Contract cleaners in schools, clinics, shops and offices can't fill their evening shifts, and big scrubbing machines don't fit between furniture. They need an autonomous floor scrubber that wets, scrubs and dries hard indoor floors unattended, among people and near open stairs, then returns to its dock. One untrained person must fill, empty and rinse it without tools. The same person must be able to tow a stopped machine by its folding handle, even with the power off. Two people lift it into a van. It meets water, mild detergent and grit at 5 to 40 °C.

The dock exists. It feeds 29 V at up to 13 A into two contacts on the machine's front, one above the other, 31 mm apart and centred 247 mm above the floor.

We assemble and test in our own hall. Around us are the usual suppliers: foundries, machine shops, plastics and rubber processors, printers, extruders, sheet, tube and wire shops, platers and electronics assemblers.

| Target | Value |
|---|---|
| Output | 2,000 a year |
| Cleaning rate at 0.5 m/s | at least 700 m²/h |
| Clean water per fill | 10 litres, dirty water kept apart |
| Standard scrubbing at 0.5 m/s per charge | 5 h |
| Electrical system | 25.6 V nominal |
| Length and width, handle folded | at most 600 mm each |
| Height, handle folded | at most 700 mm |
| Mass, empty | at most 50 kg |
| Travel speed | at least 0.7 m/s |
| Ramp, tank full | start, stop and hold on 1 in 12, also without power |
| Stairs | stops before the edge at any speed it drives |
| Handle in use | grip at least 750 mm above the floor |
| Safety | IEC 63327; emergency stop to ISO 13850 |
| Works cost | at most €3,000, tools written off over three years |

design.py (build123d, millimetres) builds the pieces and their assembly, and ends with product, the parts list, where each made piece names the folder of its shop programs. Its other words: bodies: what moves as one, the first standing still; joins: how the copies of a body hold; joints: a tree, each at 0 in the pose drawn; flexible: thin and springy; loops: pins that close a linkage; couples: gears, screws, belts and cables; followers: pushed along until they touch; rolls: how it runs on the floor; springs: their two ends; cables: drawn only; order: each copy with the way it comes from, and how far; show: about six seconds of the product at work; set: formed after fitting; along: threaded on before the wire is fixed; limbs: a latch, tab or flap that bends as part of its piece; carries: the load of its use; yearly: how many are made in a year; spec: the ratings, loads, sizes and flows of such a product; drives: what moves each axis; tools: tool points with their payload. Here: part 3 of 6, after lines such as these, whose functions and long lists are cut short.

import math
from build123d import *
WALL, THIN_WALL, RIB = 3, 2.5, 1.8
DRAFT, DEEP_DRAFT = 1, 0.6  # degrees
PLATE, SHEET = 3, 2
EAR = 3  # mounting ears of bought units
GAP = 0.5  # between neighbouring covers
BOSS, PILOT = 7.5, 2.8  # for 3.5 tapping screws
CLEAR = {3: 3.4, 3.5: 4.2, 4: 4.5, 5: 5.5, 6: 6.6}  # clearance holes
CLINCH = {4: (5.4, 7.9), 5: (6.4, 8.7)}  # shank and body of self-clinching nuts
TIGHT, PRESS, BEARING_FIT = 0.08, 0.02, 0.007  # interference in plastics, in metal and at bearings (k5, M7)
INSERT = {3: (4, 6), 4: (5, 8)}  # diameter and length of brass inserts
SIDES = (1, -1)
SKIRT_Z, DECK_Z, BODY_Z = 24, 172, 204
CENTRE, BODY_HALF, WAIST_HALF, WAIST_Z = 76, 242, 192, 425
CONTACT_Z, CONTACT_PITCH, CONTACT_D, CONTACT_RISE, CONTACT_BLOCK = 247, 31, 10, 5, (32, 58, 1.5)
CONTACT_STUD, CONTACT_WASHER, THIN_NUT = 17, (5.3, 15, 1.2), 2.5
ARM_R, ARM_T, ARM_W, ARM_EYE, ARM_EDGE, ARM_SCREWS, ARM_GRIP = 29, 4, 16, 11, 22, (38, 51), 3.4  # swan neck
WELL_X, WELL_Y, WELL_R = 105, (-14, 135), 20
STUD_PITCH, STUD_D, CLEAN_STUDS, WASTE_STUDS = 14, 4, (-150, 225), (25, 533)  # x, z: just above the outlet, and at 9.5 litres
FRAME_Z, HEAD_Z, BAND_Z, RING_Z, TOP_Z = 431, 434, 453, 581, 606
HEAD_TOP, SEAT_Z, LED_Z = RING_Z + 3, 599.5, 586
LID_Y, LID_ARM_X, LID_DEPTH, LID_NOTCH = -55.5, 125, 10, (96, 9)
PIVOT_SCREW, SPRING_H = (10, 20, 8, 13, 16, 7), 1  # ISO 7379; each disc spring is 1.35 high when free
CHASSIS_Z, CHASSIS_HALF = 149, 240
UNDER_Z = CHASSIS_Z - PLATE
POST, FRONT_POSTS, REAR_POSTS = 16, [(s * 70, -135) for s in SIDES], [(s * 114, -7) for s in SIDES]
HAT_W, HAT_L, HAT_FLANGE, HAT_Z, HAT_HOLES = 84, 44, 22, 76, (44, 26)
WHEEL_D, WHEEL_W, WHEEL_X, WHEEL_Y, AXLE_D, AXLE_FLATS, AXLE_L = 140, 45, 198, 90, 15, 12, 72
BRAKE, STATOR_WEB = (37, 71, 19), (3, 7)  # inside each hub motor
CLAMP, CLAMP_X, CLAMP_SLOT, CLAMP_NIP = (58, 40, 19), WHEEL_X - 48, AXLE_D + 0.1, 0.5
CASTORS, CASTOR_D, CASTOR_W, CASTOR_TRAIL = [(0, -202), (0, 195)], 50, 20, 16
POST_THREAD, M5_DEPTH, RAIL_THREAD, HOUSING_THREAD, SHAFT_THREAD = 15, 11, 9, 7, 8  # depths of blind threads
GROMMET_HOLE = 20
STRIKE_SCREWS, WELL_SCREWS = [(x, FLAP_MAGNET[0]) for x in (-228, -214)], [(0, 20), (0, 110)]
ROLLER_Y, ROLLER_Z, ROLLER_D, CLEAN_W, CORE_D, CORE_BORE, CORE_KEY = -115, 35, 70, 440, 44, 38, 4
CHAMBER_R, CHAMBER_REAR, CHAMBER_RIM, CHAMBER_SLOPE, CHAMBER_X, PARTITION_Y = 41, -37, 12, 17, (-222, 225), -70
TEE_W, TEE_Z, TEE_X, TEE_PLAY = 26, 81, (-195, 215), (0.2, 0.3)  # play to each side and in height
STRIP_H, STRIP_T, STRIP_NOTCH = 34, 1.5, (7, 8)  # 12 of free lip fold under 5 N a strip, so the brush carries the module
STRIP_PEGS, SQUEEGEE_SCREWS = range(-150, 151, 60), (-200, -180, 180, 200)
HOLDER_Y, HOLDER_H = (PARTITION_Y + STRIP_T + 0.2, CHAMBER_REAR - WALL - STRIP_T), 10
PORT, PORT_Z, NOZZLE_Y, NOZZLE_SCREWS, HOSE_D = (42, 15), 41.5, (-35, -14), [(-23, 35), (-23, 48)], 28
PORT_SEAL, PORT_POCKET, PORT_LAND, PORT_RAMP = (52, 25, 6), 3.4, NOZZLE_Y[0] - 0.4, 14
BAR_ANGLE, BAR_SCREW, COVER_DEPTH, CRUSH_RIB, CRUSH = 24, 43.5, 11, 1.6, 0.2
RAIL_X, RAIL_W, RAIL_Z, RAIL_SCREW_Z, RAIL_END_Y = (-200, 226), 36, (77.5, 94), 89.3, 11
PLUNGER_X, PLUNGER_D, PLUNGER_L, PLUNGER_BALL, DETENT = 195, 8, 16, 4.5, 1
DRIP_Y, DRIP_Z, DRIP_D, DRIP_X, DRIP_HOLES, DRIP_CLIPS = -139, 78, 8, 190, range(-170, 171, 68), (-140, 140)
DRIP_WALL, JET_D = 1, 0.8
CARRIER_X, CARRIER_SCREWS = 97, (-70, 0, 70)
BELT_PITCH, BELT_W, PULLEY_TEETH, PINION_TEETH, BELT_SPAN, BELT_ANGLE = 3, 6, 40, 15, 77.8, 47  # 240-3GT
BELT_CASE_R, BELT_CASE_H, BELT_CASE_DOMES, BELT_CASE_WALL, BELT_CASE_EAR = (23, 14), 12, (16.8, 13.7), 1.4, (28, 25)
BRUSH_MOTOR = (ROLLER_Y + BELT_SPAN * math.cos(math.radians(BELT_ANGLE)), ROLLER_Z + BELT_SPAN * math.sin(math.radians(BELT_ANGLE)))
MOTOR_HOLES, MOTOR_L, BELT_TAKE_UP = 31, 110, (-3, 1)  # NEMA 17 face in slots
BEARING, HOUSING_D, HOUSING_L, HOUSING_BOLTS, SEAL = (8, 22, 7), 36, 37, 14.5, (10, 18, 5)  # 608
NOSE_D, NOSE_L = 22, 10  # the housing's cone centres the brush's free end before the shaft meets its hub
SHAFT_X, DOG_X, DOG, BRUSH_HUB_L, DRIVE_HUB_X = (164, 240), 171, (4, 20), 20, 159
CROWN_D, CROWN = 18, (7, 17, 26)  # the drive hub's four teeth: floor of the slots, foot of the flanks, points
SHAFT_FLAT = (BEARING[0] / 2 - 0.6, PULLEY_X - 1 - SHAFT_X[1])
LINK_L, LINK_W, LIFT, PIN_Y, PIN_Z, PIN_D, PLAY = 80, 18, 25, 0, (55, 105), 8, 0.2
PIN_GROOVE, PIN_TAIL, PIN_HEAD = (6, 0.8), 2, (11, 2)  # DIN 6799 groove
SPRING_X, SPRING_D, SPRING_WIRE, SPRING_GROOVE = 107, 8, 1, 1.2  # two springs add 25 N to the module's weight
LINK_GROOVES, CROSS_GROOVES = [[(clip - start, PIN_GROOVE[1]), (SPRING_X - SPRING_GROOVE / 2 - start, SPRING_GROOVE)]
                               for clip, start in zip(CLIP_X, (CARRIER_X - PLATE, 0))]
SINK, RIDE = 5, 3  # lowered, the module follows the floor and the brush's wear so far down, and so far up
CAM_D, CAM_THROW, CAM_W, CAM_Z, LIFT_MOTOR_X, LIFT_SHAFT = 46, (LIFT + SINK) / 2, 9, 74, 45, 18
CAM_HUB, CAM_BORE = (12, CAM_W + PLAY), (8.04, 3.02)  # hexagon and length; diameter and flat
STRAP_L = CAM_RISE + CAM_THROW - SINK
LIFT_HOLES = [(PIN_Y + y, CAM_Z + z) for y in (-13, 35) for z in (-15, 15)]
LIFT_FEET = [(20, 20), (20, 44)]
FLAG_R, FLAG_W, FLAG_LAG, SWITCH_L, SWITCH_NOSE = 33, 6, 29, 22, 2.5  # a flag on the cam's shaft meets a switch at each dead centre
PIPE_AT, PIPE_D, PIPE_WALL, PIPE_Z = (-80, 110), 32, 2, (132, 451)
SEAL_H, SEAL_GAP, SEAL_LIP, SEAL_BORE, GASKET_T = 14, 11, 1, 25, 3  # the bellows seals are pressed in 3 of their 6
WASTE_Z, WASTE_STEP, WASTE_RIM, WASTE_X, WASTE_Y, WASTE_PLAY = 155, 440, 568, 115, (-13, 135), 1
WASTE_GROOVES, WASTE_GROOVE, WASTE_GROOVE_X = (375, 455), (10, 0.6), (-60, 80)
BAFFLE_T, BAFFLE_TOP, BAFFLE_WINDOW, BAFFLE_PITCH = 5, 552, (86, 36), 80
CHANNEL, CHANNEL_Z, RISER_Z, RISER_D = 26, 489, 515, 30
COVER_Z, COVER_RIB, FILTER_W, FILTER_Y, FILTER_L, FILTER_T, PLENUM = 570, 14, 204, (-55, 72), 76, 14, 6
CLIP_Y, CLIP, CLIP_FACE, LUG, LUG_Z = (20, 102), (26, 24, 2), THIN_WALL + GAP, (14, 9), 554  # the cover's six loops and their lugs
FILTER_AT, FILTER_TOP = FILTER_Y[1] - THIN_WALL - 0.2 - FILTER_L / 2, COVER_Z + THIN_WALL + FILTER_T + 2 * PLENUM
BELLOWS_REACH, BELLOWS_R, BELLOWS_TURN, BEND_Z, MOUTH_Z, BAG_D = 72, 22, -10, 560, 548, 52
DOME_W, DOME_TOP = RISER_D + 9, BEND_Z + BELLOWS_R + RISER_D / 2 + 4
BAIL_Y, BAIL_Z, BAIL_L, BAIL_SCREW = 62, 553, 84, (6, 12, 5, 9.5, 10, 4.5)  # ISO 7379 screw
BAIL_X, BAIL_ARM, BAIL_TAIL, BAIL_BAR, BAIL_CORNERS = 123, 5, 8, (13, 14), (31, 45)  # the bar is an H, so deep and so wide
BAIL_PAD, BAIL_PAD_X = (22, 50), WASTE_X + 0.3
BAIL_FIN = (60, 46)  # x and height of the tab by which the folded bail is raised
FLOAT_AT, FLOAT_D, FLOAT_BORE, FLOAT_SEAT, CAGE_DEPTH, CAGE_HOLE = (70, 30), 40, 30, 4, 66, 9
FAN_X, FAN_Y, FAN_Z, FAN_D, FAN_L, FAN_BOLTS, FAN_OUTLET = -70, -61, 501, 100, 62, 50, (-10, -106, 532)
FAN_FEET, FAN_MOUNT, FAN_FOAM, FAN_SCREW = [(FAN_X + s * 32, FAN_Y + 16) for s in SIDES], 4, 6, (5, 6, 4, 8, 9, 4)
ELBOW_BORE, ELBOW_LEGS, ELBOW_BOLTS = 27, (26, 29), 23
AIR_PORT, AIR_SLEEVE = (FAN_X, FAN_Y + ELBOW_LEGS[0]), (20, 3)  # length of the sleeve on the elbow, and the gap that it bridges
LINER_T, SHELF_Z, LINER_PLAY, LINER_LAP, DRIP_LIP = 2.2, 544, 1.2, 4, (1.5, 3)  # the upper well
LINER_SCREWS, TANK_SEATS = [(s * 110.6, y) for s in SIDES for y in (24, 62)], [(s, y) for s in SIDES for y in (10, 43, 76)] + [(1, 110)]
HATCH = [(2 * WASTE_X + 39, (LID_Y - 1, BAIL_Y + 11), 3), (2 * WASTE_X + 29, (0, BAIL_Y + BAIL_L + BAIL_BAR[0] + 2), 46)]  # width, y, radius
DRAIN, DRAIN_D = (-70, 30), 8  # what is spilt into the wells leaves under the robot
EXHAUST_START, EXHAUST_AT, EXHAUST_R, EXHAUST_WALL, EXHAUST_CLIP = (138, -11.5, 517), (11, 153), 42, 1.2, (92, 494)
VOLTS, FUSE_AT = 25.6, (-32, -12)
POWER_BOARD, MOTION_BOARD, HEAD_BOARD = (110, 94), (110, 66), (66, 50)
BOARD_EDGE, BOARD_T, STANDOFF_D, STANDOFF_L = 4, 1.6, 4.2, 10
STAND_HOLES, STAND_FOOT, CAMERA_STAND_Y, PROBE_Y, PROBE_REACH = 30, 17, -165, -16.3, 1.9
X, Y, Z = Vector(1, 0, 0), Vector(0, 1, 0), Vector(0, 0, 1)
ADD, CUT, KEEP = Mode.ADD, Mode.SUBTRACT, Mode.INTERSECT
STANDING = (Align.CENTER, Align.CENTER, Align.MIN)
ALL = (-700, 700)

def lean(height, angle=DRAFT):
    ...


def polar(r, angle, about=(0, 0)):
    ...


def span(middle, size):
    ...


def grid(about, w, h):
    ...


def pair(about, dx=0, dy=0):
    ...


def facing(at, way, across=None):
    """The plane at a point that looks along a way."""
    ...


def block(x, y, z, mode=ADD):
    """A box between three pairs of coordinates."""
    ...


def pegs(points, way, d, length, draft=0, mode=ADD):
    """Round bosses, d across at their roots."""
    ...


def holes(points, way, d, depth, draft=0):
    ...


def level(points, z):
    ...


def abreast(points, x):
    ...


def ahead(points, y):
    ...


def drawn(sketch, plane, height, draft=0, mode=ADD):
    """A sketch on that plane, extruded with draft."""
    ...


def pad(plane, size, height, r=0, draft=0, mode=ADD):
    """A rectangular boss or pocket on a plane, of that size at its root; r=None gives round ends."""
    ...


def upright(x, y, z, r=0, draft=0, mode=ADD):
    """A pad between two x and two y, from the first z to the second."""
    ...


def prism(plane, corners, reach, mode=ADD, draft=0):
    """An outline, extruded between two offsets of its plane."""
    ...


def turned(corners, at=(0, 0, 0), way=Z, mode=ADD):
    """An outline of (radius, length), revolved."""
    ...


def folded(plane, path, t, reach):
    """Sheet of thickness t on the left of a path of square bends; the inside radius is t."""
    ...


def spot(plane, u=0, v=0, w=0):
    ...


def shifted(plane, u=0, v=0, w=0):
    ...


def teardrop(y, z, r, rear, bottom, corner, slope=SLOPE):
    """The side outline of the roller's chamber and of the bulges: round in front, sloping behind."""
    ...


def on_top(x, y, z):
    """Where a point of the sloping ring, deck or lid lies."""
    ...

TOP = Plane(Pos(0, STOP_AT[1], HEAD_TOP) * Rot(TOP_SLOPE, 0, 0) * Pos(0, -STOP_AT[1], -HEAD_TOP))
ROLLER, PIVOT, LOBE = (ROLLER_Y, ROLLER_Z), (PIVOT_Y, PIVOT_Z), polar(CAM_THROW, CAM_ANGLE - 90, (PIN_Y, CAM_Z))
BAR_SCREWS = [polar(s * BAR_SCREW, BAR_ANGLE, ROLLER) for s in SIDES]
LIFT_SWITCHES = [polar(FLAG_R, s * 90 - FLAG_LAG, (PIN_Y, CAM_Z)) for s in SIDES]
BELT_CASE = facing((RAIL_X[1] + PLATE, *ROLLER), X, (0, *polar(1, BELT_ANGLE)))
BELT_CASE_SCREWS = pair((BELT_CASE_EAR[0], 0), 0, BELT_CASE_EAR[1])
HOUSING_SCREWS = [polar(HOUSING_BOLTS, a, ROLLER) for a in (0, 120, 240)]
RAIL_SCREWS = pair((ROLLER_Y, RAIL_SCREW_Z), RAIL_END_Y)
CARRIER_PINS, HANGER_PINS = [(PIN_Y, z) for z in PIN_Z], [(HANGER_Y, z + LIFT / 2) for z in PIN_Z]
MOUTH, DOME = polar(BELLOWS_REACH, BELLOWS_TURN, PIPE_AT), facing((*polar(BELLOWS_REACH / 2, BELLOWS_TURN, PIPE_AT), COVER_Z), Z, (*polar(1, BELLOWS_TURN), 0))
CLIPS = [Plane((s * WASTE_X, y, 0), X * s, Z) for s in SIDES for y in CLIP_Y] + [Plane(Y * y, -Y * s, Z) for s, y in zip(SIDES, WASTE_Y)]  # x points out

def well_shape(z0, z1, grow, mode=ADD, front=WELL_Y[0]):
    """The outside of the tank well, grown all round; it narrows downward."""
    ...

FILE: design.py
def pin_end(grooves):
    """The outline of a pin from its grooves, for a clip and for a spring's hook, to its tip."""
    r, floor, tip = PIN_D / 2 - 0.02, PIN_GROOVE[0] / 2, sum(grooves[-1]) + PIN_TAIL
    corners = [c for at, width in grooves for c in ((r, at), (floor, at), (floor, at + width), (r, at + width))]
    return corners + [(r, tip - 0.6), (r - 0.6, tip), (0, tip)]


def make_cross_pin():
    with BuildPart() as pin:
        turned([(r, -z) for r, z in pin_end(CROSS_GROOVES)[::-1]] + pin_end(CROSS_GROOVES))
    return pin.part


def make_link_pin():
    end = pin_end(LINK_GROOVES)
    with BuildPart() as pin:
        turned([(0, -PIN_HEAD[1]), (PIN_HEAD[0] / 2, -PIN_HEAD[1]), (PIN_HEAD[0] / 2, 0), (end[0][0], 0)] + end)
    return pin.part


def make_lift_bracket():
    face, (low, high) = LIFT_MOTOR_X - PLATE, span(CAM_Z, 42)
    with BuildPart() as bracket:
        folded(Plane.XZ, [(LIFT_MOTOR_X, 30), (LIFT_MOTOR_X, UNDER_Z), (10, UNDER_Z)], PLATE, ALL)
        prism(Plane.YZ, [(-24, low - 16, 6), (-8, low - 16, 6), (8, low, 6), (52, low, 8), (52, 150), (8, 150), (8, high, 3), (-24, high, 3)], ALL, KEEP)
        holes(abreast(LIFT_SWITCHES, face), X, 8, PLATE)
        holes([(face, PIN_Y, CAM_Z)], X, 14, PLATE)
        holes(abreast(LIFT_HOLES, face), X, CLEAR[4], PLATE)
        holes(level(LIFT_FEET, UNDER_Z), -Z, CLEAR[4], PLATE)
    return bracket.part


def make_cam():
    """Half of the eccentric, with its flange; the lobe lies toward -y. The hub's six flats press it with 5 MPa in a lift, 16 at stall."""
    middle, r, journal = (0, -CAM_THROW, 0), CAM_D / 2, PLATE / 2 + PLAY
    with BuildPart() as cam:
        turned([(0, 0), (r - 0.4, 0), (r, 0.4), (r, journal), (r + 3, journal), (r + 3, CAM_W / 2), (0, CAM_W / 2)], middle)
        holes([middle], Z, CAM_D - 2 * THIN_WALL, journal, 3)
        pegs([(0, -1.5, 0)], Z, 18, CAM_W / 2)
        hexagon(CAM_HUB[0] - TIGHT, 0, CAM_W, CUT)
    return cam.part


def make_cam_hub():
    """Takes the torque from the shaft's flat, which lies toward +y, in steel."""
    d, flat = CAM_BORE
    with BuildPart() as hub:
        hexagon(CAM_HUB[0], 0, CAM_HUB[1])
        with BuildSketch():
            Circle(d / 2)
            with Locations((0, flat + d / 2)):
                Rectangle(d, d, mode=CUT)
        extrude(amount=CAM_HUB[1], mode=CUT)
    return hub.part


def make_cam_strap():
    """Rides on the eccentric; the foot of its slot lifts the carrier's cross pin."""
    r, slack = CAM_D / 2, SINK + RIDE
    with BuildPart() as strap:
        with BuildSketch():
            Circle(r + 6)
            with Locations((0, (STRAP_L + slack) / 2)):
                SlotCenterToCenter(STRAP_L + slack, PIN_D + PLAY + 2 * PLATE, rotation=90)
            Circle(r + PLAY, mode=CUT)
            with Locations((0, STRAP_L + slack / 2)):
                SlotCenterToCenter(slack, PIN_D + PLAY, rotation=90, mode=CUT)
        extrude(amount=PLATE)
    return strap.part


def make_cam_flag():
    """Clamped behind the cam on the shaft's flat, which lies toward +y."""
    with BuildPart() as flag:
        with BuildSketch():
            Circle(8)
            Rectangle(FLAG_R + 4, FLAG_W, rotation=-90 - FLAG_LAG, align=(Align.MIN, Align.CENTER))
        extrude(amount=SHEET)
        with BuildSketch():
            Circle(4.05)
            with Locations((0, 7.05)):
                Rectangle(8, 8, mode=CUT)
        extrude(amount=SHEET, mode=CUT)
    return flag.part


# ================================================================ roller drive and cleaning module
def rail_section():
    (low, high), edge, slot = RAIL_Z, RAIL_W / 2, TEE_W / 2 + TEE_PLAY[0]
    half = [(2.2, low), (edge, low), (edge, high)], [(slot, TEE_Z + WALL + TEE_PLAY[1]), (slot, TEE_Z), (2.2, TEE_Z)]
    return half[0] + [(-u, z) for u, z in half[0][::-1] + half[1][::-1]] + half[1]


def make_rail():
    with BuildPart() as rail:
        prism(Plane.YZ, [(ROLLER_Y + u, z) for u, z in rail_section()], RAIL_X)
        holes([(x, ROLLER_Y + RAIL_W / 2, RAIL_SCREW_Z) for x in CARRIER_SCREWS], -Y, 4, RAIL_THREAD)
        holes([(x, ROLLER_Y - RAIL_W / 2, RAIL_SCREW_Z) for x in DRIP_CLIPS], Y, 4, RAIL_THREAD)
        holes(abreast(RAIL_SCREWS, RAIL_X[1]), -X, 4, RAIL_THREAD)
        holes([(PLUNGER_X, ROLLER_Y, RAIL_Z[1])], -Z, PLUNGER_D, RAIL_Z[1] - TEE_Z - WALL)
        holes([(PLUNGER_X, ROLLER_Y, RAIL_Z[0])], Z, PLUNGER_D + 1, TEE_Z - RAIL_Z[0])
    return rail.part


def make_drive_plate():
    x = RAIL_X[1]
    with BuildPart() as plate:
        prism(Plane.YZ, [(-141, 11, 14), (-90, 11, 10), (-37, 66, 10), (-37, 116, 4), (-86, 116, 6), (-100, 97, 6), (-134, 97, 4), (-141, 60, 10)],
              (x, x + PLATE))
        holes(abreast([ROLLER], x), X, 18, PLATE)
        holes(abreast(HOUSING_SCREWS, x), X, CLEAR[3], PLATE)
        middle, travel = polar(sum(BELT_TAKE_UP) / 2, BELT_ANGLE, BRUSH_MOTOR), BELT_TAKE_UP[1] - BELT_TAKE_UP[0]
        for at, d in [(middle, 22.4)] + [(p, CLEAR[3]) for p in grid(middle, MOTOR_HOLES, MOTOR_HOLES)]:
            pad(facing((x, *at), X, (0, *polar(1, BELT_ANGLE))), (d + travel, d), PLATE, None, mode=CUT)
        holes(abreast(RAIL_SCREWS, x), X, CLEAR[4], PLATE)
        holes([spot(BELT_CASE, *p) for p in BELT_CASE_SCREWS], -X, 3, PLATE)
    return plate.part


def belt_loop(big, small):
    """The outline round a circle at the origin and a smaller one along x."""
    wrap = math.degrees(math.acos((big - small) / BELT_SPAN))
    with BuildSketch(mode=Mode.PRIVATE) as loop:
        with BuildLine():
            first = CenterArc((0, 0), big, wrap, 360 - 2 * wrap)
            second = CenterArc((BELT_SPAN, 0), small, -wrap, 2 * wrap)
            Line(first @ 1, second @ 0)
            Line(second @ 1, first @ 0)
        make_face()
    return loop.sketch


def make_belt_case():
    """Shuts belt and pulleys in against the drive plate, whose edge is their skid."""
    with BuildPart() as case:
        pad(facing(X * BELT_CASE_EAR[0], Z), (9, 2 * BELT_CASE_EAR[1] + 9), EAR, None)
        for inset, mode in ((0, ADD), (BELT_CASE_WALL, CUT)):
            drawn(belt_loop(*[r - inset - 0.4 for r in BELT_CASE_R]), Plane.XY, BELT_CASE_H - inset, DEEP_DRAFT, mode)
            for x, r, height in zip((0, BELT_SPAN), BELT_CASE_R, BELT_CASE_DOMES):
                pegs([X * x], Z, 2 * (r - inset), height - inset, DEEP_DRAFT, mode)
        holes(level(BELT_CASE_SCREWS, 0), Z, CLEAR[3], EAR)
    return case.part


def housing_bore():
    r, seat = (BEARING[1] - BEARING_FIT) / 2, -2 * BEARING[2]
    return [(r + 0.4, 0), (r, -0.4), (r, seat), (SEAL[1] / 2, seat), (SEAL[1] / 2, -HOUSING_L)]


def make_bearing_housing():
    """The face on the drive plate is z = 0; the nose reaches into the brush's core."""
    with BuildPart() as housing:
        turned(housing_bore() + [(NOSE_D / 2, -HOUSING_L), (HOUSING_D / 2, NOSE_L - HOUSING_L), (HOUSING_D / 2, 0)])
        holes([(*polar(HOUSING_BOLTS, a), 0) for a in (0, 120, 240)], -Z, 3, HOUSING_THREAD)
    return housing.part


def shaft_outline():
    """From the pulley's end, at z = 0, to the dog's."""
    r, big, shoulder, end = (BEARING[0] + BEARING_FIT) / 2, SEAL[0] / 2, RAIL_X[1] - 2 * BEARING[2] - SHAFT_X[1], SHAFT_X[0] - SHAFT_X[1]
    return [(r - 0.4, 0), (r, -0.4), (r, shoulder), (big, shoulder), (big, end + 1.5), (big - 1.5, end)]


def make_drive_shaft():
    with BuildPart() as shaft:
        turned([(0, 0), *shaft_outline(), (0, SHAFT_X[0] - SHAFT_X[1])])
        block((SHAFT_FLAT[0], 9), ALL, (SHAFT_FLAT[1], 0), CUT)  # flat for the pulley
        holes([(0, 0, 0)], -Z, 4, SHAFT_THREAD)
        holes([(-9, 0, DOG_X - SHAFT_X[1])], X, DOG[0] - PRESS, 18)
    return shaft.part


def brush_plug():
    r = CORE_BORE / 2
    turned([(0, 0), (r + TIGHT / 2, 0), (r + TIGHT / 2 - lean(BRUSH_HUB_L, 0.5), BRUSH_HUB_L - 1), (r - 0.8, BRUSH_HUB_L),
            (r - 2.2, BRUSH_HUB_L), (r - THIN_WALL, WALL, 1), (0, WALL)])
    for side in SIDES:  # keys
        pad(facing(Y * side * r, Z), (CORE_KEY, 2.2), BRUSH_HUB_L - 5, 0, DEEP_DRAFT)


def make_drive_hub():
    """Its crown of four pointed teeth turns the brush until the dog drops in, however the two stand."""
    floor, foot, tip = CROWN
    half = [(DOG[0] / 2 + 0.2, floor), (DOG[0] / 2 + 0.35, foot), (CROWN_D / 2 * math.sqrt(0.5) - 0.5, tip)]
    with BuildPart() as crown:
        pegs([(0, 0, WALL)], Z, CROWN_D, tip - WALL, DEEP_DRAFT)
        holes([(0, 0, tip)], -Z, SEAL[0] + 0.7, tip - WALL, DEEP_DRAFT)
        for plane in (Plane.XZ, Plane.YZ):
            prism(plane, half + [(-u, z) for u, z in half[::-1]], ALL, CUT)
    with BuildPart() as hub:
        brush_plug()
        add(crown.part)
    return hub.part


def make_idle_hub():
    r, end = BEARING[0] / 2, CHAMBER_X[0] - COVER_DEPTH + CLEAN_W / 2
    with BuildPart() as hub:
        brush_plug()
        turned([(0, 0), (6, 0), (5.5, end + BEARING[2]), (r + TIGHT / 2, end + BEARING[2]), (r - 0.02, end + 0.5), (r - 0.5, end), (0, end)])
        holes([(0, 0, WALL)], -Z, 3.6, 0.5 - end, DRAFT)
    return hub.part


def chamber_outline(inset=0, bottom=CHAMBER_RIM):
    return teardrop(ROLLER_Y, ROLLER_Z, CHAMBER_R - inset, CHAMBER_REAR - inset, bottom, 4.5 - inset, CHAMBER_SLOPE)


def chamber_room(inset=WALL):
    with BuildPart() as room:
        prism(Plane.YZ, chamber_outline(inset, 0), ALL)
        upright((-400, CHAMBER_X[1] - inset), ALL, (CHAMBER_RIM, 100), draft=DEEP_DRAFT, mode=KEEP)
    return room.part


def housing_notch(mode=ADD):
    half = [(HOUSING_D / 2 + 2, 0, 0), (HOUSING_D / 2 + 1, ROLLER_Z + HOUSING_D / 2 + 1, HOUSING_D / 2)]
    prism(Plane.YZ, [(ROLLER_Y + s * u, z, r) for s in SIDES for u, z, r in half[::s]], (CHAMBER_X[1] - 10, CHAMBER_X[1] + 5), mode)

def make_chamber():
    foot, land = (STRIP_H + HOLDER_H) / 2 + 0.3, PORT_SEAL[0] / 2 + 1
    with BuildPart() as throat:  # from the squeegee up to the port
        for side in SIDES:
            upright(span(side * (PORT[0] / 2 + 2), 1.6), (PARTITION_Y - 1, 0), (foot, 80), draft=-DEEP_DRAFT)
        for y, side in zip(HOLDER_Y, SIDES):  # a flared slot for each strip's upper lip
            slot = [(-5, foot), (2, foot), (0.5, foot + 4), (0.3, STRIP_H + GAP), (-5, STRIP_H + GAP)]
            prism(Plane.YZ, [(y + side * u, z) for u, z in slot], ALL, CUT)
    with BuildPart() as room:
        add(chamber_room())
        upright(ALL, (PARTITION_Y - 2, PARTITION_Y), (CHAMBER_RIM, 80), draft=-DEEP_DRAFT, mode=CUT)  # between brush and suction
        add(throat.part, mode=CUT)
    with BuildPart() as chamber:
        prism(Plane.YZ, chamber_outline(), (CHAMBER_X[0], 300))
        upright((-400, CHAMBER_X[1]), ALL, (CHAMBER_RIM, 100), draft=DEEP_DRAFT, mode=KEEP)
        block(TEE_X, span(ROLLER_Y, WALL), (ROLLER_Z, TEE_Z))
        upright(TEE_X, span(ROLLER_Y, TEE_W), (TEE_Z, TEE_Z + WALL), 8)
        half = [(land, PORT_LAND), (land + PORT_RAMP, CHAMBER_REAR - 0.7), (land + PORT_RAMP, CHAMBER_REAR - 6)]
        prism(Plane.XY, half + [(-x, y) for x, y in half[::-1]], span(PORT_Z, PORT_SEAL[1] + 1))
        end = CHAMBER_X[1]  # the leading corner is bevelled, to pass the seal
        prism(Plane.XY, [(end - PORT_RAMP, CHAMBER_REAR + GAP), (end, CHAMBER_REAR + GAP), (end, CHAMBER_REAR - 1.5)], (SKIRT_Z, TEE_Z), CUT)
        add(room.part, mode=CUT)
        holes([(PLUNGER_X, ROLLER_Y, TEE_Z + WALL)], -Z, 4.2, DETENT + 0.2, 50)
        prism(Plane.XZ, [(TEE_X[1] - 4, TEE_Z + WALL), (TEE_X[1] + 4, TEE_Z), (TEE_X[1] + 4, TEE_Z + WALL)], ALL, CUT)  # lead-in for the ball
        housing_notch(CUT)
        pegs(abreast(BAR_SCREWS, CHAMBER_X[0]), X, 9.5, 11)
        holes(abreast(BAR_SCREWS, CHAMBER_X[0]), X, INSERT[4][0], INSERT[4][1] + 1)
        pad(facing((0, PORT_LAND, PORT_Z), -Y), PORT, 6, 3, DRAFT, CUT)
        holes([(x, CHAMBER_REAR + 1, STRIP_H / 2) for x in SQUEEGEE_SCREWS], -Y, CLEAR[3], 6)
        for x in DRIP_HOLES:
            pad(facing((x, DRIP_Y, 73), Z), (14, 6), -14, None, DRAFT, CUT)
    return chamber.part


def make_end_cover():
    face = CHAMBER_X[0]
    with BuildPart() as cover:
        # a loop for two fingers, by which the module is drawn out
        prism(Plane.YZ, [(-140, 55), (-140, 101, 14), (-104, 101, 20), (-72, 86, 6), (-72, 55)], (face, face - WALL))
        prism(Plane.YZ, [(-131, 50), (-131, 95, 7), (-105, 95, 14), (-81, 83.5, 4), (-81, 50)], (face, face - WALL), CUT)
        prism(Plane.YZ, chamber_outline(), (face, face - WALL))
        pegs(abreast([ROLLER], face), -X, BEARING[1] + 2 * WALL, COVER_DEPTH, DRAFT)
        pegs(abreast(BAR_SCREWS, face), -X, 9, COVER_DEPTH, DRAFT)
        holes(abreast([ROLLER], face - COVER_DEPTH), X, BEARING[1] + GAP, BEARING[2], DEEP_DRAFT)
        ribs = [polar((BEARING[1] - CRUSH + CRUSH_RIB) / 2, angle, ROLLER) for angle in range(30, 360, 60)]
        pegs(abreast(ribs, face - COVER_DEPTH), X, CRUSH_RIB, BEARING[2])  # crush ribs centre the bearing; the bar holds it in
        holes(abreast([ROLLER], face - COVER_DEPTH), X, BEARING[1] + 1.4, 0.9, 45)
        holes(abreast([ROLLER], face), -X, 19, COVER_DEPTH, -DRAFT)
        holes(abreast(BAR_SCREWS, face), -X, CLEAR[4], COVER_DEPTH, DEEP_DRAFT)
    return cover.part


def make_retaining_bar():
    with BuildPart() as bar:
        pad(Plane.XY, (2 * BAR_SCREW + 9, 9), SHEET, None)
        pegs([(0, 0, 0)], Z, BEARING[1] + 2 * WALL, SHEET)
        Hole(8)
        holes(level(pair((0, 0), BAR_SCREW), 0), Z, CLEAR[3.5], SHEET)
    return bar.part


def make_squeegee_holder():
    """Roofs the room between the two strips, so that the air sweeps the water along the floor to the opening in the middle."""
    width = HOLDER_Y[1] - HOLDER_Y[0]
    with BuildPart() as holder:
        pad(Plane.XY, (CLEAN_W, width), HOLDER_H / 2, 1.5, DEEP_DRAFT)
        pad(Plane.XY.offset(1), (CLEAN_W - 2 * WALL, width - 2 * WALL), HOLDER_H, 1.5, -DEEP_DRAFT, CUT)
        pad(Plane.XY, (PORT[0], width - 2 * WALL - 1), HOLDER_H, 3, mode=CUT)
        mirror(about=Plane.XY)
        for side in SIDES:  # these meet the chamber's throat
            upright(span(side * (PORT[0] / 2 + 2), RIB), span(0, width - WALL), (0, HOLDER_H / 2), draft=DEEP_DRAFT)
        pegs([(x, 1 - width / 2, 0) for x in SQUEEGEE_SCREWS], Y, BOSS, width - 2)
        for side in SIDES:
            pegs([(x, side * (width / 2 - 1), 0) for x in STRIP_PEGS], Y * side, 4, STRIP_T + 0.8)
        holes([(x, width / 2, 0) for x in SQUEEGEE_SCREWS], -Y, INSERT[3][0], width - WALL)
    return holder.part


def make_rear_strip():
    with BuildPart() as strip:
        pad(Plane.XY, (CLEAN_W, STRIP_H), STRIP_T, 1)
        holes([(x, 0, 0) for x in (*STRIP_PEGS, *SQUEEGEE_SCREWS)], Z, 4, STRIP_T)
    return strip.part


def make_front_strip():
    """Notches in both edges let water and crumbs in."""
    with BuildPart() as strip:
        pad(Plane.XY, (CLEAN_W, STRIP_H), STRIP_T, 1)
        holes([(x, 0, 0) for x in STRIP_PEGS], Z, 4, STRIP_T)
        with BuildSketch(), GridLocations(50, STRIP_H, 9, 2):
            SlotOverall(2 * STRIP_NOTCH[1], STRIP_NOTCH[0], rotation=90)
        extrude(amount=STRIP_T, mode=CUT)
    return strip.part


def make_nozzle():
    """Spans the carrier behind the module's port, and takes the suction hose. A pocket holds the seal by its edges."""
    (face, end), floor = NOZZLE_Y, PORT_POCKET + THIN_WALL
    seat = facing((0, face, PORT_Z), Y)
    with BuildPart() as nozzle:
        pad(seat, (2 * (CARRIER_X - PLATE), 31), WALL, 2)
        pad(seat, (PORT_SEAL[0] + 5, PORT_SEAL[1] + 5), floor, 7.5, DRAFT)
        pad(seat, (PORT[0] + 5, PORT[1] + 5), floor + THIN_WALL, 5.5, DRAFT)
        pegs([seat.origin], Y, HOSE_D, end - face, DEEP_DRAFT)
        for side in SIDES:
            x = side * (CARRIER_X - PLATE)
            pad(shifted(seat, x), (2 * WALL + 0.4, 24.4), 18, 0, DEEP_DRAFT)
            block((x, 2 * x), ALL, ALL, CUT)
            pad(shifted(seat, side * 57), (69, 2.4), 8, 0, DEEP_DRAFT)
            holes(abreast(NOZZLE_SCREWS, x), -X * side, CLEAR[3], WALL + 1)
        pad(seat, (PORT_SEAL[0] + GAP, PORT_SEAL[1] + GAP), PORT_POCKET, 5, DRAFT, CUT)
        pad(seat, PORT, floor, 3, DRAFT, CUT)
        holes([(0, end, PORT_Z)], -Y, HOSE_D - 4, end - face - floor, DEEP_DRAFT)
    return nozzle.part


def make_port_seal():
    with BuildPart() as seal:
        pad(Plane.XY, PORT_SEAL[:2], PORT_SEAL[2], 5)
        pad(Plane.XY, PORT, PORT_SEAL[2], 3, mode=CUT)
    return seal.part


def make_drip_bar():
    with BuildPart() as bar:
        pegs([(-DRIP_X, 0, 0)], X, DRIP_D, 2 * DRIP_X)
        holes([(-DRIP_X, 0, 0)], X, DRIP_D - 2 * DRIP_WALL, 2 * DRIP_X)
        holes([(x, 0, 0) for x in DRIP_HOLES], -Z, JET_D, DRIP_D)
    return bar.part


# ================================================================ waste water and air
def make_well():
    floor = CHASSIS_Z + WALL
    with BuildPart() as well:
        well_shape(CHASSIS_Z, WAIST_Z, 0)
        well_shape(floor, WAIST_Z + 1, -THIN_WALL, CUT)
        pegs([(*PIPE_AT, CHASSIS_Z)], -Z, PIPE_D + 6, 8, DRAFT)
        holes([(*PIPE_AT, floor)], -Z, PIPE_D + 0.4, 14, DEEP_DRAFT)
        holes([(*PIPE_AT, floor)], -Z, PIPE_D + 2.4, 1.2, 45)
        pegs([(*DRAIN, CHASSIS_Z)], -Z, DRAIN_D + 4, 8, DRAFT)
        holes([(*DRAIN, floor)], -Z, DRAIN_D, 14, DEEP_DRAFT)
        well_shape(WAIST_Z - LINER_LAP - 1, WAIST_Z, 1.3 - THIN_WALL, CUT)  # rebate for the upper well
        holes(level(WELL_SCREWS, CHASSIS_Z), Z, CLEAR[4], WALL)
    return well.part


def liner_shape(grow):
    """The inside of the upper well, grown all round: neck, shaft, a bay for the level studs, and the basin under the deck's hatch."""
    out = DRIP_LIP[0] + GAP + grow
    with BuildPart() as liner:
        well_shape(WAIST_Z + 1 if grow else FRAME_Z, WASTE_STEP, grow - THIN_WALL)
        waste_rim(LINER_PLAY + grow, (SHELF_Z, FRAME_Z + LINER_T - grow), DEEP_DRAFT)
        holes(level(REAR_POSTS, FRAME_Z), Z, 13 + 2 * (LINER_T - grow), 4 + LINER_T - grow, DRAFT)  # over the posts' screws
        upright(span(WASTE_STUDS[0], 44 + 2 * grow), (PROBE_Y - grow, 0), (WASTE_STUDS[1] - 5 - grow, SHELF_Z), 1 + grow, 0 if grow else -DEEP_DRAFT)
        for width, y, r in HATCH:
            front, rear = [on_top(0, v, SEAT_Z).Y for v in y]
            upright(span(0, width + 2 * out), (front - out, rear + out), (TOP_Z + 4, SHELF_Z - grow), r + out, DEEP_DRAFT)
    return liner.part


def make_upper_well():
    """Walls the waste tank off from the head's electrics and drains into the well. The tank hangs on its ribs, and it carries both seals."""
    floor, ear, r = FRAME_Z + LINER_T, CHANNEL - 3.5, PIPE_D / 2
    bore, socket = r - THIN_WALL, r + 0.05
    with BuildPart() as room:
        add(liner_shape(0))
        upright((-300, PIPE_AT[0] + ear), (PIPE_AT[1] - ear, 300), (FRAME_Z, floor), 20, mode=CUT)
        for side, y in TANK_SEATS:
            rib = [(WELL_X - 2, floor), (WELL_X, WASTE_STEP), (WASTE_X + 5, WASTE_STEP), (WASTE_X + 5, floor)]
            with BuildPart(mode=Mode.PRIVATE) as rest:
                upright(ALL, span(y, RIB), (floor, WASTE_STEP), draft=DEEP_DRAFT)
                prism(Plane.XZ, [(side * x, z) for x, z in rib], ALL, KEEP)
            add(rest.part, mode=CUT)
    with BuildPart() as liner:
        add(liner_shape(LINER_T))
        well_shape(WAIST_Z - LINER_LAP, WAIST_Z + 1, 1.1 - THIN_WALL)
        add(room.part, mode=CUT)
        inset = THIN_WALL - lean(FRAME_Z - WAIST_Z, DEEP_DRAFT)
        upright(span(0, 2 * (WELL_X - inset)), (WELL_Y[0] + inset, WELL_Y[1] - inset), (FRAME_Z, WAIST_Z - LINER_LAP), WELL_R - inset, -DEEP_DRAFT, CUT)
        split(bisect_by=TOP.offset(SEAT_Z - GAP), keep=Keep.BOTTOM)
        for side in SIDES:  # for the lid's swan necks
            upright(span(side * LID_ARM_X, ARM_W + 2), (LID_Y - 10, LID_Y + 4), (WASTE_RIM, TOP_Z), draft=-DEEP_DRAFT, mode=CUT)
        top = CHANNEL_Z - SEAL_GAP  # the suction pipe is glued in against a shoulder
        holes([(*PIPE_AT, FRAME_Z)], Z, PIPE_D + 2, LINER_T)
        turned([(socket + 0.8, FRAME_Z), (r + 2.4, FRAME_Z), (r + 2.1, PIPE_Z[1] + LINER_T), (r + 0.1, PIPE_Z[1] + LINER_T), (r - 0.15, top), (bore - 0.15, top),
                (bore + 0.15, PIPE_Z[1]), (socket, PIPE_Z[1]), (socket + 0.2, FRAME_Z + 1)], (*PIPE_AT, 0))
        low, top = FAN_Z + ELBOW_LEGS[1] + AIR_SLEEVE[1], COVER_Z - SEAL_GAP
        turned([(0, low), (r - 0.8, low), (r, low + 1), (r + 0.1, SHELF_Z - 1), (r - 0.1, top), (0, top)], (*AIR_PORT, 0))
        holes([(*AIR_PORT, top)], -Z, 2 * bore, top - low, DEEP_DRAFT)
        holes(level(LINER_SCREWS, FRAME_Z), Z, CLEAR[4], LINER_T)
        holes(ahead(pair(WASTE_STUDS, STAND_HOLES / 2), PROBE_Y - LINER_T), Y, CLEAR[3], WALL)
        holes(ahead(pair(WASTE_STUDS, STUD_PITCH / 2), PROBE_Y - LINER_T), Y, 5.4, WALL)
    return liner.part


def make_suction_pipe():
    with BuildPart() as pipe:
        Cylinder(PIPE_D / 2, PIPE_Z[1] - PIPE_Z[0], align=STANDING)
        Hole(PIPE_D / 2 - PIPE_WALL)
    return pipe.part


def seal_folds():
    """The inside of the bellows, from its foot to the lip."""
    neck, r = SEAL_BORE / 2, PIPE_D / 2
    return [(neck, 2), (r + 0.6, 6), (neck, 10), (r - SEAL_LIP, SEAL_H)]


def seal_bore():
    """From the collar, which is stretched over a 32 mm spigot whose end is z = 0, to the lip."""
    r = PIPE_D / 2
    return [(r - 0.4, -7), (r - 0.5, 0), (SEAL_BORE / 2, 0), *seal_folds()]


def make_face_seal():
    """Its folds give 3 under 4 N, so the empty tank seats by its weight; the vacuum then presses the lip on."""
    r = PIPE_D / 2
    with BuildPart() as seal:
        turned(seal_bore() + [(u + SEAL_LIP, z) for u, z in seal_folds()[::-1]] + [(r + 2.1, 2, 1), (r + 2, -7)])
    return seal.part


def waste_rim(grow, z, draft=0, mode=ADD):
    upright(span(0, 2 * (WASTE_X + grow)), (WASTE_Y[0] - grow, WASTE_Y[1] + grow), z, WELL_R + grow, draft, mode)


def waste_shape(inset):
    with BuildPart() as tank:
        well_shape(WASTE_Z + inset, WASTE_STEP + inset, -THIN_WALL - WASTE_PLAY - inset)
        waste_rim(-inset, (WASTE_RIM, WASTE_STEP + inset), DEEP_DRAFT)
        upright((-300, PIPE_AT[0] + CHANNEL + inset), (PIPE_AT[1] - CHANNEL - inset, 300), (CHANNEL_Z + inset, 0),
                20 + inset, -DEEP_DRAFT, CUT)  # the pipe's channel
    return tank.part


def waste_walls(z, inset):
    """Where the waste tank's front and back lie at that height."""
    (front, back), inset = (WASTE_Y, inset + lean(WASTE_RIM - z, DEEP_DRAFT)) if z > WASTE_STEP + THIN_WALL + 1 else (
        WELL_Y, inset + THIN_WALL + WASTE_PLAY + lean(WAIST_Z - z, DEEP_DRAFT))
    return front + inset, back - inset


def make_waste_tank():
    tip, shelf, top = CLIP_FACE + CLIP[2], LUG_Z + 2, LUG_Z + LUG[1]
    with BuildPart() as lug:  # a shelf under three ramps
        block((-1, tip), span(0, LUG[0]), (LUG_Z, shelf))
        for k in (-1, 0, 1):
            prism(Plane.XZ, [(-1, shelf), (tip, shelf), (1, top), (-1, top)], span(k * (LUG[0] - RIB) / 2, RIB))
    with BuildPart() as tank:
        add(waste_shape(0))
        waste_rim(THIN_WALL, (WASTE_RIM - WALL, WASTE_RIM))
        for side in SIDES:
            pad(facing((side * BAIL_PAD_X, BAIL_Y, WASTE_RIM - BAIL_PAD[1] / 2), X * side), BAIL_PAD, -THIN_WALL, 2)
        with Locations(*[clip.location for clip in CLIPS]):
            add(lug.part)
        add(waste_shape(THIN_WALL), mode=CUT)
        pegs([(*PIPE_AT, CHANNEL_Z)], Z, RISER_D + 0.2, RISER_Z - CHANNEL_Z, DEEP_DRAFT)
        holes([(*PIPE_AT, CHANNEL_Z)], Z, RISER_D - 4, RISER_Z - CHANNEL_Z, DEEP_DRAFT)
        for x, y in grid((WASTE_STUDS[0], sum(WELL_Y) / 2), BAFFLE_T + RIB + 0.3, 90):  # the baffle stands between these
            upright(span(x, RIB + 0.2), span(y, 24), (WASTE_Z + THIN_WALL, WASTE_Z + 14), draft=DEEP_DRAFT)
        for z in WASTE_GROOVES:
            pad(facing((sum(WASTE_GROOVE_X) / 2, waste_walls(z, WASTE_GROOVE[1])[1], z), Y), (WASTE_GROOVE_X[1] - WASTE_GROOVE_X[0], WASTE_GROOVE[0]), 2, mode=CUT)
        holes([(-200, BAIL_Y, BAIL_Z)], X, 5.1, 400)
        holes(ahead(pair(WASTE_STUDS, STUD_PITCH / 2), 0), -Y, STUD_D + 0.1, 20)
    return tank.part


def make_baffle():
    """Props the waste tank's wide walls against the vacuum, and keeps spray from the float. Its x and y are the tank's y and z."""
    step = WASTE_STEP + THIN_WALL + 1
    rows = [(waste_walls(z, THIN_WALL + 0.2), z) for z in (WASTE_Z + THIN_WALL, step, step + 3, BAFFLE_TOP)]
    with BuildPart() as baffle:
        prism(Plane.XY, [(y[0], z) for y, z in rows] + [(y[1], z) for y, z in rows[::-1]], (0, BAFFLE_T))
        for z in range(WASTE_Z + BAFFLE_WINDOW[1], BAFFLE_TOP, BAFFLE_PITCH):
            pad(facing((sum(WELL_Y) / 2, z, 0), Z), BAFFLE_WINDOW, BAFFLE_T, 12, mode=CUT)
    return baffle.part


def make_waste_gasket():
    with BuildPart() as gasket:
        waste_rim(1.6, (0, GASKET_T))
        waste_rim(-THIN_WALL - 0.3, (0, GASKET_T), mode=CUT)
    return gasket.part


def bellows_dome(grow):
    with BuildPart() as dome:
        pad(DOME, (BELLOWS_REACH + DOME_W + 2 * grow, DOME_W + 2 * grow), DOME_TOP + grow - COVER_Z, None, DRAFT)
        fillet(dome.edges().group_by(Axis.Z)[-1], 9.5 + grow)
    return dome.part


def make_waste_cover():
    """Air passes the float, spreads under the whole filter, rises through it and leaves by the port in front."""
    top, (width, length, t) = COVER_Z + THIN_WALL, CLIP
    with BuildPart() as loop:  # it takes up to 30 N of the gasket's force in its own plane, so that the load cannot open it
        block((0, CLIP_FACE + t), span(0, width), (COVER_Z, top))
        upright((CLIP_FACE, CLIP_FACE + t), span(0, width), (COVER_Z, COVER_Z - length), draft=DEEP_DRAFT)
        block(ALL, span(0, LUG[0] + 1), (LUG_Z, LUG_Z + LUG[1]), CUT)
    with BuildPart() as cover:
        waste_rim(THIN_WALL, (COVER_Z, top))
        waste_rim(-THIN_WALL - 0.3, (COVER_Z, COVER_Z - 6), 2)
        waste_rim(-THIN_WALL - 2.5, (COVER_Z, COVER_Z - 7), -DRAFT, CUT)
        filter_rim(0, (COVER_Z, FILTER_TOP), DEEP_DRAFT)
        filter_rim(THIN_WALL, (top, FILTER_TOP), -DEEP_DRAFT, CUT)
        for inset, draft, mode in ((2, DEEP_DRAFT, ADD), (2 + RIB, -DEEP_DRAFT, CUT)):  # the filter's frame lies on this rib
            upright(span(0, FILTER_W - 2 * (THIN_WALL + inset)), span(FILTER_AT, FILTER_L - 2 * inset), (top, top + PLENUM), 5 - inset, draft, mode)
        for x in (-92, -30, 30, 92):  # stops for the filter
            upright(span(x, RIB), (FILTER_Y[0] + 1, FILTER_AT - FILTER_L / 2 - 0.2), (top, top + 2 * PLENUM), draft=DEEP_DRAFT)
        for x in (35, 65, 95):  # ribs against the vacuum
            upright(span(x, RIB + 0.1), (FILTER_Y[1] - 1, WASTE_Y[1] - 4), (top, top + COVER_RIB), draft=DEEP_DRAFT)
        upright((-40, 96), span(WASTE_Y[1] - 4, RIB + 0.1), (top, top + COVER_RIB), draft=DEEP_DRAFT)  # spreads the rear loop's pull
        add(bellows_dome(THIN_WALL))
        add(bellows_dome(0), mode=CUT)
        pegs([(*FLOAT_AT, COVER_Z)], -Z, FLOAT_D + 3.7, 1)  # centres the cage
        pegs([(*FLOAT_AT, COVER_Z)], -Z, FLOAT_BORE + 4, FLOAT_SEAT, DRAFT)
        holes([(*FLOAT_AT, COVER_Z - FLOAT_SEAT)], Z, FLOAT_BORE, FLOAT_SEAT + THIN_WALL, DEEP_DRAFT)
        holes([(*AIR_PORT, COVER_Z)], Z, SEAL_BORE, THIN_WALL)
        with Locations(*[clip.location for clip in CLIPS]):
            add(loop.part)
    return cover.part


def filter_rim(inset, z, draft=0, mode=ADD):
    upright(span(0, FILTER_W - 2 * inset), (FILTER_Y[0] + inset, FILTER_Y[1] - inset), z, max(1, 6 - inset), draft, mode)


def make_filter_seal():
    """Stretched round the lid's lip; 3 wide in a gap of 2, it seals the lid and holds it in."""
    with BuildPart() as seal:
        filter_rim(1.4, (0, GASKET_T))
        filter_rim(4.5, (0, GASKET_T), mode=CUT)
    return seal.part


def make_filter_lid():
    """Its lip and ribs press on the filter's frame."""
    with BuildPart() as lid:
        filter_rim(0, (0, THIN_WALL))
        filter_rim(4.25, (0, -PLENUM), DEEP_DRAFT)
        filter_rim(5.8, (0, -PLENUM), -DEEP_DRAFT, CUT)
        for x in range(-75, 76, 30):
            upright(span(x, RIB), (FILTER_Y[0] + 5, FILTER_Y[1] - 5), (0, -PLENUM), draft=DEEP_DRAFT)
    return lid.part


def make_float_cage():
    r = FLOAT_D / 2
    with BuildPart() as cage:
        turned([(r + 2, 0), (r + 4.2, 0), (r + 4.2 - lean(CAGE_DEPTH + 2, DRAFT), -CAGE_DEPTH - 2, 3), (CAGE_HOLE, -CAGE_DEPTH - 2),
                (CAGE_HOLE, -CAGE_DEPTH), (r + 1, -CAGE_DEPTH, 1)])
        for size in ((60, 16), (16, 60)):
            pad(Plane.XY, size, 8 - CAGE_DEPTH, 0, 2, CUT)
    return cage.part


def make_bail():
    """Origin midway between its pivots; it lies folded toward +y."""
    (depth, width), (inner, outer) = BAIL_BAR, BAIL_CORNERS
    with BuildPart() as groove:
        upright(span(0, 2 * (BAIL_X + BAIL_ARM - 2)), (-100, BAIL_L + depth - WALL), (WALL / 2, width / 2), outer - WALL, -DRAFT)
        upright(span(0, 2 * (BAIL_X + 2)), (-110, BAIL_L + WALL), (WALL / 2, width / 2), inner + WALL, DRAFT, CUT)
        upright(ALL, (BAIL_L - 20, 200), (WALL / 2, width / 2), draft=-DRAFT, mode=KEEP)
    with BuildPart() as bail:
        upright(span(0, 2 * (BAIL_X + BAIL_ARM)), (-100, BAIL_L + depth), (0, width / 2), outer, DRAFT)
        upright(span(0, 2 * BAIL_X), (-110, BAIL_L), (0, width / 2), inner, -DRAFT, CUT)
        upright(ALL, (-200, -BAIL_TAIL), (0, width / 2), draft=-20, mode=CUT)
        add(groove.part, mode=CUT)
        mirror(about=Plane.XY)
        upright(span(BAIL_FIN[0], 3.6), (BAIL_L + 1, BAIL_L + depth - 1), (0, BAIL_FIN[1]), 1.2, DEEP_DRAFT)
        for side in SIDES:
            pegs([(side * (BAIL_PAD_X + 1.3), 0, 0)], X * side, 11, BAIL_X - BAIL_PAD_X)
        holes([(-200, 0, 0)], X, 6.3, 400)
    return bail.part


def make_fan_mount():
    """Closed-cell foam; shoulder screws squeeze it from 6 to 4."""
    with BuildPart() as ring:
        Cylinder(45, FAN_FOAM, align=STANDING)
        Hole(ELBOW_BORE / 2 - 0.5)
        holes(level(grid((0, 0), FAN_BOLTS, FAN_BOLTS), 0), Z, 6, FAN_FOAM)
        holes(level(pair((0, 0), ELBOW_BOLTS), 0), Z, 8, FAN_FOAM)
    return ring.part


def make_exhaust_pipe():
    """Leads the moist air round the waste tank and down into the waist tray's duct."""
    (x, _, z), y = EXHAUST_START, EXHAUST_AT[1]
    with BuildPart() as pipe:
        with BuildLine():
            FilletPolyline(EXHAUST_START, (x, y, z), (*EXHAUST_AT, z), (*EXHAUST_AT, WAIST_Z), radius=EXHAUST_R)
        with BuildSketch(facing(EXHAUST_START, Y)):
            Circle(HOSE_D / 2)
            Circle(HOSE_D / 2 - EXHAUST_WALL, mode=CUT)
        sweep()
    return pipe.part


# ================================================================ circuit boards
def bare_board(size, pegs_at=()):
    with BuildPart() as board:
        pad(Plane.XY, size, BOARD_T)
        holes(level(grid((0, 0), size[0] - 2 * BOARD_EDGE, size[1] - 2 * BOARD_EDGE), 0), Z, 3.2, BOARD_T)
        if pegs_at:
            holes(level(pegs_at, 0), Z, 2.4, BOARD_T)
    return board.part


def make_power_board():
    return bare_board(POWER_BOARD, [FUSE_AT])


def make_motion_board():
    return bare_board(MOTION_BOARD)


def make_head_board():
    return bare_board(HEAD_BOARD)


def contact_outline():
    """From the stud's tip to the face that meets the charger; the head seats on z = 0."""
    return [(2, -CONTACT_STUD), (2.5, 0.5 - CONTACT_STUD), (2.5, 0), (CONTACT_D / 2, 0), (CONTACT_D / 2, CONTACT_RISE - 1.5),
            (CONTACT_D / 2 - 1.5, CONTACT_RISE)]


def make_contact():
    with BuildPart() as contact:
        turned([(0, -CONTACT_STUD), *contact_outline(), (0, CONTACT_RISE)])
    return contact.part


# ================================================================ bought units
def revolved(corners):
    with BuildPart() as part:
        turned(corners)
    return part.part


def ring(bore, d, height, z=0):
    return revolved([(bore / 2, z), (d / 2, z), (d / 2, z + height), (bore / 2, z + height)])


def hexagon(across, z0, z1, mode=ADD):
    with BuildSketch(Plane.XY.offset(z0), mode=Mode.PRIVATE) as section:
        RegularPolygon(across / 2, 6, major_radius=False)
    extrude(section.sketch, amount=z1 - z0, mode=mode)


def make_button_screw(d, length):
    """ISO 7380."""
    head, high = {6: 10.5}.get(d, 1.9 * d) / 2, 0.55 * d
    with BuildPart() as screw:
        turned([(0, -length), (0.38 * d, -length), (d / 2, 0.12 * d - length), (d / 2, 0), (head, 0), (head, high, 0.85 * high), (0, high)])
        hexagon({3: 2, 4: 2.5, 5: 3, 6: 4}[d], 0.35 * high, high, CUT)
    return screw.part


def make_tapping_screw(d, length):
    head, high = 0.95 * d, 0.83 * d
    with BuildPart() as screw:
        turned([(0, -length), (0.1 * d, -length), (d / 2, 0.8 * d - length), (d / 2, 0), (head, 0), (head, high, 0.45 * high), (0, high)])
        for size in ((d, 0.7), (0.7, d)):
            pad(Plane.XY.offset(high), size, -high / 2, mode=CUT)
    return screw.part


def make_shoulder_screw(d, length, thread, thread_length, head, high):
    """ISO 7379; the head bears on z = 0."""
    with BuildPart() as screw:
        turned([(0, -length - thread_length), (thread / 2, -length - thread_length), (thread / 2, -length), (d / 2 - 0.02, -length),
                (d / 2 - 0.02, 0), (head / 2, 0), (head / 2, high), (0, high)])
        hexagon(d / 2, high / 3, high, CUT)
    return screw.part


def make_thumb_screw():
    return revolved([(0, -8), (2, -8), (2, 0), (4, 0), (4, 6), (8, 6), (8, 9.5, 1), (0, 9.5)])


def make_nut(d, across, high):
    with BuildPart() as nut:
        hexagon(across, 0, high)
        Hole(d / 2)
    return nut.part


def make_lock_nut(d, across, steel, high):
    """ISO 10511, with a nylon insert above the steel."""
    with BuildPart() as nut:
        hexagon(across, 0, steel)
        turned([(0, steel), (0.47 * across, steel), (0.4 * across, high), (0, high)])
        Hole(d / 2)
    return nut.part


def make_clinch_nut(d):
    shank, body = CLINCH[d]
    return revolved([(d / 2, -0.9), (shank / 2, -0.9), (shank / 2, 0), (body / 2, 0), (body / 2, 2), (d / 2, 2)])


def make_insert(d):
    return ring(d, *INSERT[d], -INSERT[d][1])


def make_clinch_stud(d):
    """Its head lies flush in the sheet's far face, z = 0."""
    return revolved([(0, 0), (d / 2, 0), (d / 2, 11.5), (d / 2 - 0.5, 12), (0, 12)])


def make_knurled_pin(d, length, knurl):
    with BuildPart() as pin:
        add(make_dowel(d, length))
        with BuildSketch(Plane.XY.offset(0.5)):
            Circle((d + TIGHT) / 2)
        extrude(amount=knurl)
        with PolarLocations(d / 2 + 0.1, 3 * d):
            Box(0.5, 0.5, knurl + 0.5, rotation=(0, 0, 45), align=STANDING, mode=CUT)
    return pin.part


def make_dowel(d, length):
    return revolved([(0, 0), (d / 2 - 0.3, 0), (d / 2, 0.5), (d / 2, length - 0.5), (d / 2 - 0.3, length), (0, length)])


def make_e_clip():
    with BuildPart() as clip:
        add(ring(PIN_GROOVE[0], 12, 0.7))
        block((0, 9), span(0, 3.8), ALL, CUT)
    return clip.part


def make_bush(bore, length, flange):
    """The flange lies above z = 0."""
    inner, outer = bore / 2 + 0.02, (bore + 2 + TIGHT) / 2
    return revolved([(inner, -length), (outer, -length), (outer, 0), (flange / 2, 0), (flange / 2, 1), (inner, 1)])


def make_disc_spring():
    return revolved([(5.1, SPRING_H - 0.8), (8.8, 0), (10, 0), (10, 0.8), (8.8, 0.8), (6, SPRING_H), (5.1, SPRING_H)])


def make_brush_spring():
    """Hooked round two pins that run along x, one through the origin."""
    length, r = math.dist(HANGER_PINS[0], CARRIER_PINS[1]), (SPRING_D - SPRING_WIRE) / 2
    with BuildPart() as spring:
        for z in (0, length):
            turned([(r + s * SPRING_WIRE / 2, t * SPRING_WIRE / 2) for s, t in ((-1, -1), (1, -1), (1, 1), (-1, 1))], Z * z, X)
        block(ALL, ALL, (0, length), CUT)
        for z in ((0, SPRING_D), (length - SPRING_D, length)):
            block(span(0, SPRING_WIRE), span(r, SPRING_WIRE), z)
        add(ring(SPRING_D - 2 * SPRING_WIRE, SPRING_D, length - 4 * r, 2 * r))  # coils
    return spring.part


def make_grommet(panel, head, barb):
    r = GROMMET_HOLE / 2
    return revolved([(r - 2, -panel - barb), (r - 0.5, -panel - barb), (r + 0.8, -panel), (r, -panel), (r, 0), (r + 2, 0), (r + 2, head), (r - 2, head)])


def make_hub_stator():
    """The wheel's middle is z = 0; the axle points to -z, and the shoulder of its flats stops on the hat's edge."""
    with BuildPart() as stator:
        pegs([(0, 0, -10)], Z, 100, 20)
        with PolarLocations(45.5, 27):
            Box(13, 3, 20, mode=CUT)
        for side, z in zip((-1, 1), STATOR_WEB):
            holes([(0, 0, z)], Z * side, BRAKE[1] + 0.4, 20)
        pegs([(0, 0, 19)], -Z, AXLE_D, 19 + AXLE_L)
        for side in SIDES:
            block(ALL, (side * AXLE_FLATS / 2, side * 20), (-AXLE_L, CLAMP_X + HAT_L / 2 - WHEEL_X), CUT)
        holes([(0, 0, -AXLE_L)], Z, 7, 40)
    return stator.part


def make_hub_rotor():
    half, bore, near, far = WHEEL_W / 2, AXLE_D / 2 + 0.05, STATOR_WEB[0] - 0.2, STATOR_WEB[1] + 0.2
    return revolved([(0, half), (20, half), (24, half - 3), (58, half - 3), (58, 3 - half), (24, 3 - half),
                     (20, -half), (bore, -half), (bore, near), (16, near),
                     (18, 6 - half), (50.6, 6 - half), (50.6, half - 6), (18, half - 6), (16, far), (bore, far), (bore, half - 3), (0, half - 3)])


def make_tyre():
    return revolved([(58, -WHEEL_W / 2), (WHEEL_D / 2, -WHEEL_W / 2, 8), (WHEEL_D / 2, WHEEL_W / 2, 8), (58, WHEEL_W / 2)])


def make_castor_plate():
    with BuildPart() as plate:
        pad(Plane.XY, (HAT_HOLES[0] + 12, HAT_HOLES[1] + 14), -2, 5)
        turned([(0, -2), (17, -2), (15, -8), (4, -8), (4, -15.2), (6, -15.2), (5, -17), (0, -17)])
        holes(level(grid((0, 0), *HAT_HOLES), 0), -Z, CLEAR[5], 2)
    return plate.part


def castor_legs(crown):
    """The floor is z = 0."""
    axle = (CASTOR_TRAIL, CASTOR_D / 2)
    folded(Plane.XZ, [(14.5, 0), (14.5, crown), (-14.5, crown), (-14.5, 0)], 2, ALL)
    prism(Plane.YZ, [(-16, HAT_Z), (18, HAT_Z), (axle[0] + 9, axle[1] - 8, 6), (axle[0] - 6, axle[1] - 8, 6), (-16, crown - 7)], ALL, KEEP)
    pegs([(-17, *axle)], X, 6, 34)


def make_castor_fork():
    with BuildPart() as fork:
        castor_legs(HAT_Z - 13)
        pegs([(0, 0, HAT_Z - 13)], Z, 32, 4.8)
        holes([(0, 0, HAT_Z)], -Z, 8.2, 16)
    return fork.part
